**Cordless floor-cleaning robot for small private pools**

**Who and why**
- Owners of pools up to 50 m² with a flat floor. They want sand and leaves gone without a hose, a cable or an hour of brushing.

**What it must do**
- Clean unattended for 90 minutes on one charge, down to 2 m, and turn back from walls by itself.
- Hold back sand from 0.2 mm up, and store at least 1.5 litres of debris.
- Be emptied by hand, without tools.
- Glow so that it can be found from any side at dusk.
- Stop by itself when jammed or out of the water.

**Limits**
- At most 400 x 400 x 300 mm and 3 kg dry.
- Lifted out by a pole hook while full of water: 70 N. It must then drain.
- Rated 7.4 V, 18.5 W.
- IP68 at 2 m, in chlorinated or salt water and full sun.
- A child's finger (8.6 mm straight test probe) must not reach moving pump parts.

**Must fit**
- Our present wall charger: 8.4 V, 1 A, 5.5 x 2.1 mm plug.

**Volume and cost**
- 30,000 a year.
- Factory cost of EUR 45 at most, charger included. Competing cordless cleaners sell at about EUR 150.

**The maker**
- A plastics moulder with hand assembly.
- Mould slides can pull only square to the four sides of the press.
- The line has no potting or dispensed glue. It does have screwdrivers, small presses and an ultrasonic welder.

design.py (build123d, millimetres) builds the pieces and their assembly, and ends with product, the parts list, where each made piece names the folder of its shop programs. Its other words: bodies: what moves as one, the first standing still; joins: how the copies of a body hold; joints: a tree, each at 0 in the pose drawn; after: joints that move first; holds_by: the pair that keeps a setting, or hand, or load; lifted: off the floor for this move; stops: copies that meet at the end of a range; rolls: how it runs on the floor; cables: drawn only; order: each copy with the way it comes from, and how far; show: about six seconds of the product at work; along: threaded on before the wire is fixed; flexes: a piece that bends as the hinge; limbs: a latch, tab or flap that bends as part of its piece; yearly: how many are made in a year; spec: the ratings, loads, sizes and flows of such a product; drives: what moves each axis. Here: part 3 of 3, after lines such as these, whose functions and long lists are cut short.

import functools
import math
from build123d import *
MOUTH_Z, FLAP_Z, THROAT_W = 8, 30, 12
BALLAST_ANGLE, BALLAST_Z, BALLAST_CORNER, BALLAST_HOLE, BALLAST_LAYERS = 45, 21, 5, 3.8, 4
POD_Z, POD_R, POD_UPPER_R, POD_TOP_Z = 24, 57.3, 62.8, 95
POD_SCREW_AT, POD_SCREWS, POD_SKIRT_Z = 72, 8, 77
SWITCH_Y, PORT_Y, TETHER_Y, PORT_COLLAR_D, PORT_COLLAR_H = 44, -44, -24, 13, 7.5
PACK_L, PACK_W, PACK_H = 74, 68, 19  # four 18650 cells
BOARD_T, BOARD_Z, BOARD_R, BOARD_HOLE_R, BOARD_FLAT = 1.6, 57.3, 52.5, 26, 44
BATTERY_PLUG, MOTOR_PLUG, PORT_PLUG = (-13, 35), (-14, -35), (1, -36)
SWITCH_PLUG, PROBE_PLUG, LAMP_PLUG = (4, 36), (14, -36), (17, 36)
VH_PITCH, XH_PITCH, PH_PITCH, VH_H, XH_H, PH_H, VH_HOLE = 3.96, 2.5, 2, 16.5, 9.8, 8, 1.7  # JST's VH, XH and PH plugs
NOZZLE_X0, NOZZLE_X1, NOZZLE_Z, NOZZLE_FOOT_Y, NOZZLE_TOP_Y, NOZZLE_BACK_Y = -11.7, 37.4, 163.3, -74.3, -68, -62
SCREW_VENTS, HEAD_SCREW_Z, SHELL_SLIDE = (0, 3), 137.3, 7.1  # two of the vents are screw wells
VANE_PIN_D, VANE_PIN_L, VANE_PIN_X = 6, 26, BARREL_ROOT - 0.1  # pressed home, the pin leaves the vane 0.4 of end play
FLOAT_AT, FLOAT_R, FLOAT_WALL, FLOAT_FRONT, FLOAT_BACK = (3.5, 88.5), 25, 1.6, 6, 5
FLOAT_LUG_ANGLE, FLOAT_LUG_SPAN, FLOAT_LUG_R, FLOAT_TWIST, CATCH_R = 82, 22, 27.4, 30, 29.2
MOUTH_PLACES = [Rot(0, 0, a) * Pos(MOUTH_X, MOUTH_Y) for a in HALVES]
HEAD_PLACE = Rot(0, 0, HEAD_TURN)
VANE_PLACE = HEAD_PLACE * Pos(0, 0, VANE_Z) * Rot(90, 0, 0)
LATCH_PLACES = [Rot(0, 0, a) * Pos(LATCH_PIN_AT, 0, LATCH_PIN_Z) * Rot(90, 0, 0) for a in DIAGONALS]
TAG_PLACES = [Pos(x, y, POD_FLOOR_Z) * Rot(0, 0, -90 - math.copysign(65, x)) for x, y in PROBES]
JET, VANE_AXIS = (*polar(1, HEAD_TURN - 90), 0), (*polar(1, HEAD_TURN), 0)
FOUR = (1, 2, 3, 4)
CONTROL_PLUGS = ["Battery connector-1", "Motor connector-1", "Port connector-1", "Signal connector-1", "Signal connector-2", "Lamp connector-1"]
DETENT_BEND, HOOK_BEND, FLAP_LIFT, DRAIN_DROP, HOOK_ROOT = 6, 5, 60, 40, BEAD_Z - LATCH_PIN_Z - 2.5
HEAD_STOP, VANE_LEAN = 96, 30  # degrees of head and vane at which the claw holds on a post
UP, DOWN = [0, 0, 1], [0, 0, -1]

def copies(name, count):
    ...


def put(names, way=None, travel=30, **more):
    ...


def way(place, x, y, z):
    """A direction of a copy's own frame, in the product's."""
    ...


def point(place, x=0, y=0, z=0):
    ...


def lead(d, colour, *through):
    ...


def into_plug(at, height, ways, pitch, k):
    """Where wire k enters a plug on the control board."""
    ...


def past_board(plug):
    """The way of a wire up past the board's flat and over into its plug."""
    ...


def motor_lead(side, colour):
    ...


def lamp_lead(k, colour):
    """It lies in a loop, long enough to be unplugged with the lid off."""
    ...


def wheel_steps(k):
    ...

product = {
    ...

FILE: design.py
    # Rails: VBAT, 7.4 V from the pack (6 to 8.4 V), 2.5 A running, 9.5 A at the start, behind a 5 A slow fuse.
    #        VSW, VBAT behind the main switch, 0.25 A; it feeds the lights and the regulator.
    #        +5V from the regulator, 0.1 A, for the controller, the shunt's amplifier and the relay's coil; switching off drops the relay and so cuts the motor.
    #        VCHG, 8.4 V 1 A from the port. It also feeds the regulator, so the controller is awake with the switch off, and lets the charge
    #        through transistor Q3 and a diode into VBAT only between 0 and 45 C and under 8.8 V; this fills the pack to 5.3 Ah, enough for 90 minutes with 29% left for ageing.
    # Motor: relay K1 and a shunt, which amplifier U3 reads; two 20 AWG leads on a VH plug. Pack: two 20 AWG leads and its thermistor's on a VH plug.
    # Main switch and water probes (controller's analogue input): two leads each on a 2-way PH plug, on opposite sides of the board.
    # Light board (transistor Q2): two leads with a 3-way PH plug at each end. Port: two leads on an XH plug.
    "cables": [
        *[lead(d, colour, ((plug[0][0], PACK_W / 2, 40), (0, 1, 0)), ((plug[0][0], BOARD_FLAT + 3.5, 50), UP), *past_board(plug)[1:]) for k, (d, colour) in enumerate(((1.5, "red"), (1.1, "white"), (1.5, "black"))) for plug in [into_plug(BATTERY_PLUG, VH_H, 3, VH_PITCH, k)]],
        motor_lead(-1, "red"), motor_lead(1, "black"),
        *[lead(1.1, "orange", ((5 * k - 2.5, SWITCH_Y, POD_Z + 19), UP), *past_board(into_plug(SWITCH_PLUG, PH_H, 2, PH_PITCH, k))) for k in (0, 1)],
        *[lead(1.2, colour, ((3 * k - 1.5, PORT_Y, POD_Z + 13), UP), *past_board(into_plug(PORT_PLUG, XH_H, 2, XH_PITCH, k))) for k, colour in enumerate(("red", "black"))],
        lead(1.1, "yellow", (point(TAG_PLACES[0], 7, 0, 7), UP), ((-1, -51, 44), (1, 0, 0.1)), *past_board(into_plug(PROBE_PLUG, PH_H, 2, PH_PITCH, 0))),
        lead(1.1, "yellow", (point(TAG_PLACES[1], 7, 0, 7), UP), *past_board(into_plug(PROBE_PLUG, PH_H, 2, PH_PITCH, 1))),
        lamp_lead(0, "red"), lamp_lead(1, "blue"),
    ],
    "order": [
        put("Tray-1"),
        put(copies("Inlet flap", 2), UP, 50), put(copies("Drain flap", 2), DOWN, 20), put(copies("Brush strip", 4), DOWN, 20),
        *[put([f"Ballast plate-{2 * k + 1}", f"Ballast plate-{2 * k + 2}"], UP, 60) for k in range(BALLAST_LAYERS)], put(copies("Ballast screw", 4), UP, 60),
        *[step for k in FOUR for step in wheel_steps(k)],
        # the frame is moulded round the mesh, not put on it
        {"group": "filter", "steps": [put("Filter mesh-1"), put("Filter frame-1", UP)]},
        put("@filter", UP, 40),
        {"group": "control", "steps": [put("Control board-1"), put(CONTROL_PLUGS, UP, 20)]},
        {"group": "holder", "steps": [put("Battery holder-1"), put("Battery pad-1", DOWN, 10)]},
        {"group": "lights", "steps": [put("Light board-1"), put("Light connector-1", DOWN, 15)]},
        {"group": "motor", "steps": [put("Motor mount-1"), put(["Motor-1", "Motor rotor-1"], DOWN, 60), put(copies("Motor screw", 2), UP, 35)]},
        # the shaft goes through the seal under a thin greased sleeve, which covers its flat and groove and is then pulled off
        {"group": "lid", "steps": [put("Pod lid-1"), put("Shaft seal-1", DOWN, 40), put("@lights", DOWN, 20), put(copies("Light screw", 4), DOWN, 20), put("@motor", DOWN, 60), put(copies("Mount screw", 3), DOWN, 60)]},
        {"group": "pod", "steps": [
            put("Pod housing-1"),
            put("Switch seal-1", DOWN, 15), put(["Main switch-1", "Switch button-1"], DOWN, 30), put("Switch nut-1", UP, 80),
            put("Port seal-1", DOWN, 15), put("Charge port-1", DOWN, 30), put("Port nut-1", UP, 80),
            put(copies("Probe seal", 2), DOWN, 15), put(copies("Water probe", 2), DOWN, 20), put(copies("Ring terminal", 2), UP, 80), put(copies("Probe nut", 2), UP, 80),
            put("Port cap-1", DOWN, 15), put("Tether washer-1", DOWN, 15), put("Tether screw-1", DOWN, 15),
            put("Battery-1", UP, 80), put("@holder", UP, 60), put(copies("Holder screw", 2), UP, 60),
            put("@control", UP, 50), put(copies("Board screw", 4), UP, 50),
            put("Pod seal-1", UP, 15), put("@lid", UP, 60), put(copies("Lid screw", POD_SCREWS), UP, 30),
            put("Hub gasket-1", DOWN, 60),
        ]},
        {"group": "float", "steps": [put("Float cup-1"), put("Float cap-1", JET, 15)]},
        {"group": "vane", "steps": [put("Vane-1"), put("@float", way(VANE_PLACE, 0, 0, -1), 20, turn={"at": point(VANE_PLACE, *FLOAT_AT), "axis": JET, "angle": FLOAT_TWIST})]},
        {"group": "shell", "steps": [put("Head shell-1"), put("Vane pin-1", path=[way(VANE_PLACE, -VANE_PIN_L - 2, 0, 0), [0, 0, -25]]), put("@vane", VANE_AXIS, 30)]},
        {"group": "bearing", "steps": [put("Head floor-1"), put("Neck collar-1", DOWN, 20), put("Retaining ring-1", DOWN, 25)]},
        {"group": "top", "steps": [
            put("Dome-1"), put("@bearing", UP, 35), put(copies("Collar screw", 4), DOWN, 70), put("@pod", DOWN, 95), put(copies("Hanger screw", 4), DOWN, 60),
            put("Impeller-1", UP, 25), put("Impeller clip-1", path=[[-5, 0, 0], [0, 0, 15]]),
            put("Volute cover-1", UP, 15), put(copies("Cover screw", 3), UP, 20),
            put("@shell", path=[way(HEAD_PLACE, 0, -SHELL_SLIDE, 0), [0, 0, 35]]), put(copies("Head screw", 2), UP, 35),
        ]},
        put("@top", UP, 90),
        *[put(f"Latch-{k}", path=[[0, 0, 1.5], way(place, 25, 0, 0)]) for k, place in zip(FOUR, LATCH_PLACES)],
        *[put(f"Latch pin-{k}", way(place, 0, 0, 1), 45) for k, place in zip(FOUR, LATCH_PLACES)],
    ],
    # The turning head lays the vane back, its claw catches a post, and the robot runs; at a wall the vane rises, the head makes half a turn, and it runs back.
    "show": [
        {"light": True, "move": {"pump": 1440, "head": HEAD_STOP, "vane": VANE_LEAN - 10, "flap 1": 45, "flap 2": 45}, "seconds": 1.2},
        {"move": {"pump": 3240, "vane": VANE_LEAN, "roll": -300}, "seconds": 1.5},
        {"move": {"pump": 3960, "vane": 0}, "seconds": 0.6},
        {"move": {"pump": 5400, "head": HEAD_STOP + 180, "vane": VANE_LEAN - 10}, "seconds": 1.2},
        {"move": {"pump": 7200, "vane": VANE_LEAN, "roll": 0}, "seconds": 1.5},
    ],
    "spec": {
        "size": [350, 350, 262],
        "grams": 2600,
        "volts": 7.4, "watts": 18.5, "ip": 68, "run_hours": 1.5,
        "flows": [{"of": "water", "bar": 0.04, "in": point(place, -4, 0, MOUTH_Z + 3), "out": point(HEAD_PLACE, 16, NOZZLE_BACK_Y - 3, 147), "open": {f"flap {k}": FLAP_LIFT}, "bore": 8} for k, place in zip((1, 2), MOUTH_PLACES)],
        "loads": [{"in": "Pod housing-1", "bar": 0.2}, {"joint": "pump", "newton_metres": 0.05}, {"on": "Head shell-1", "newtons": 70, "way": UP}],  # 2 m deep, pumping, and lifted by its head full of water
    },
}
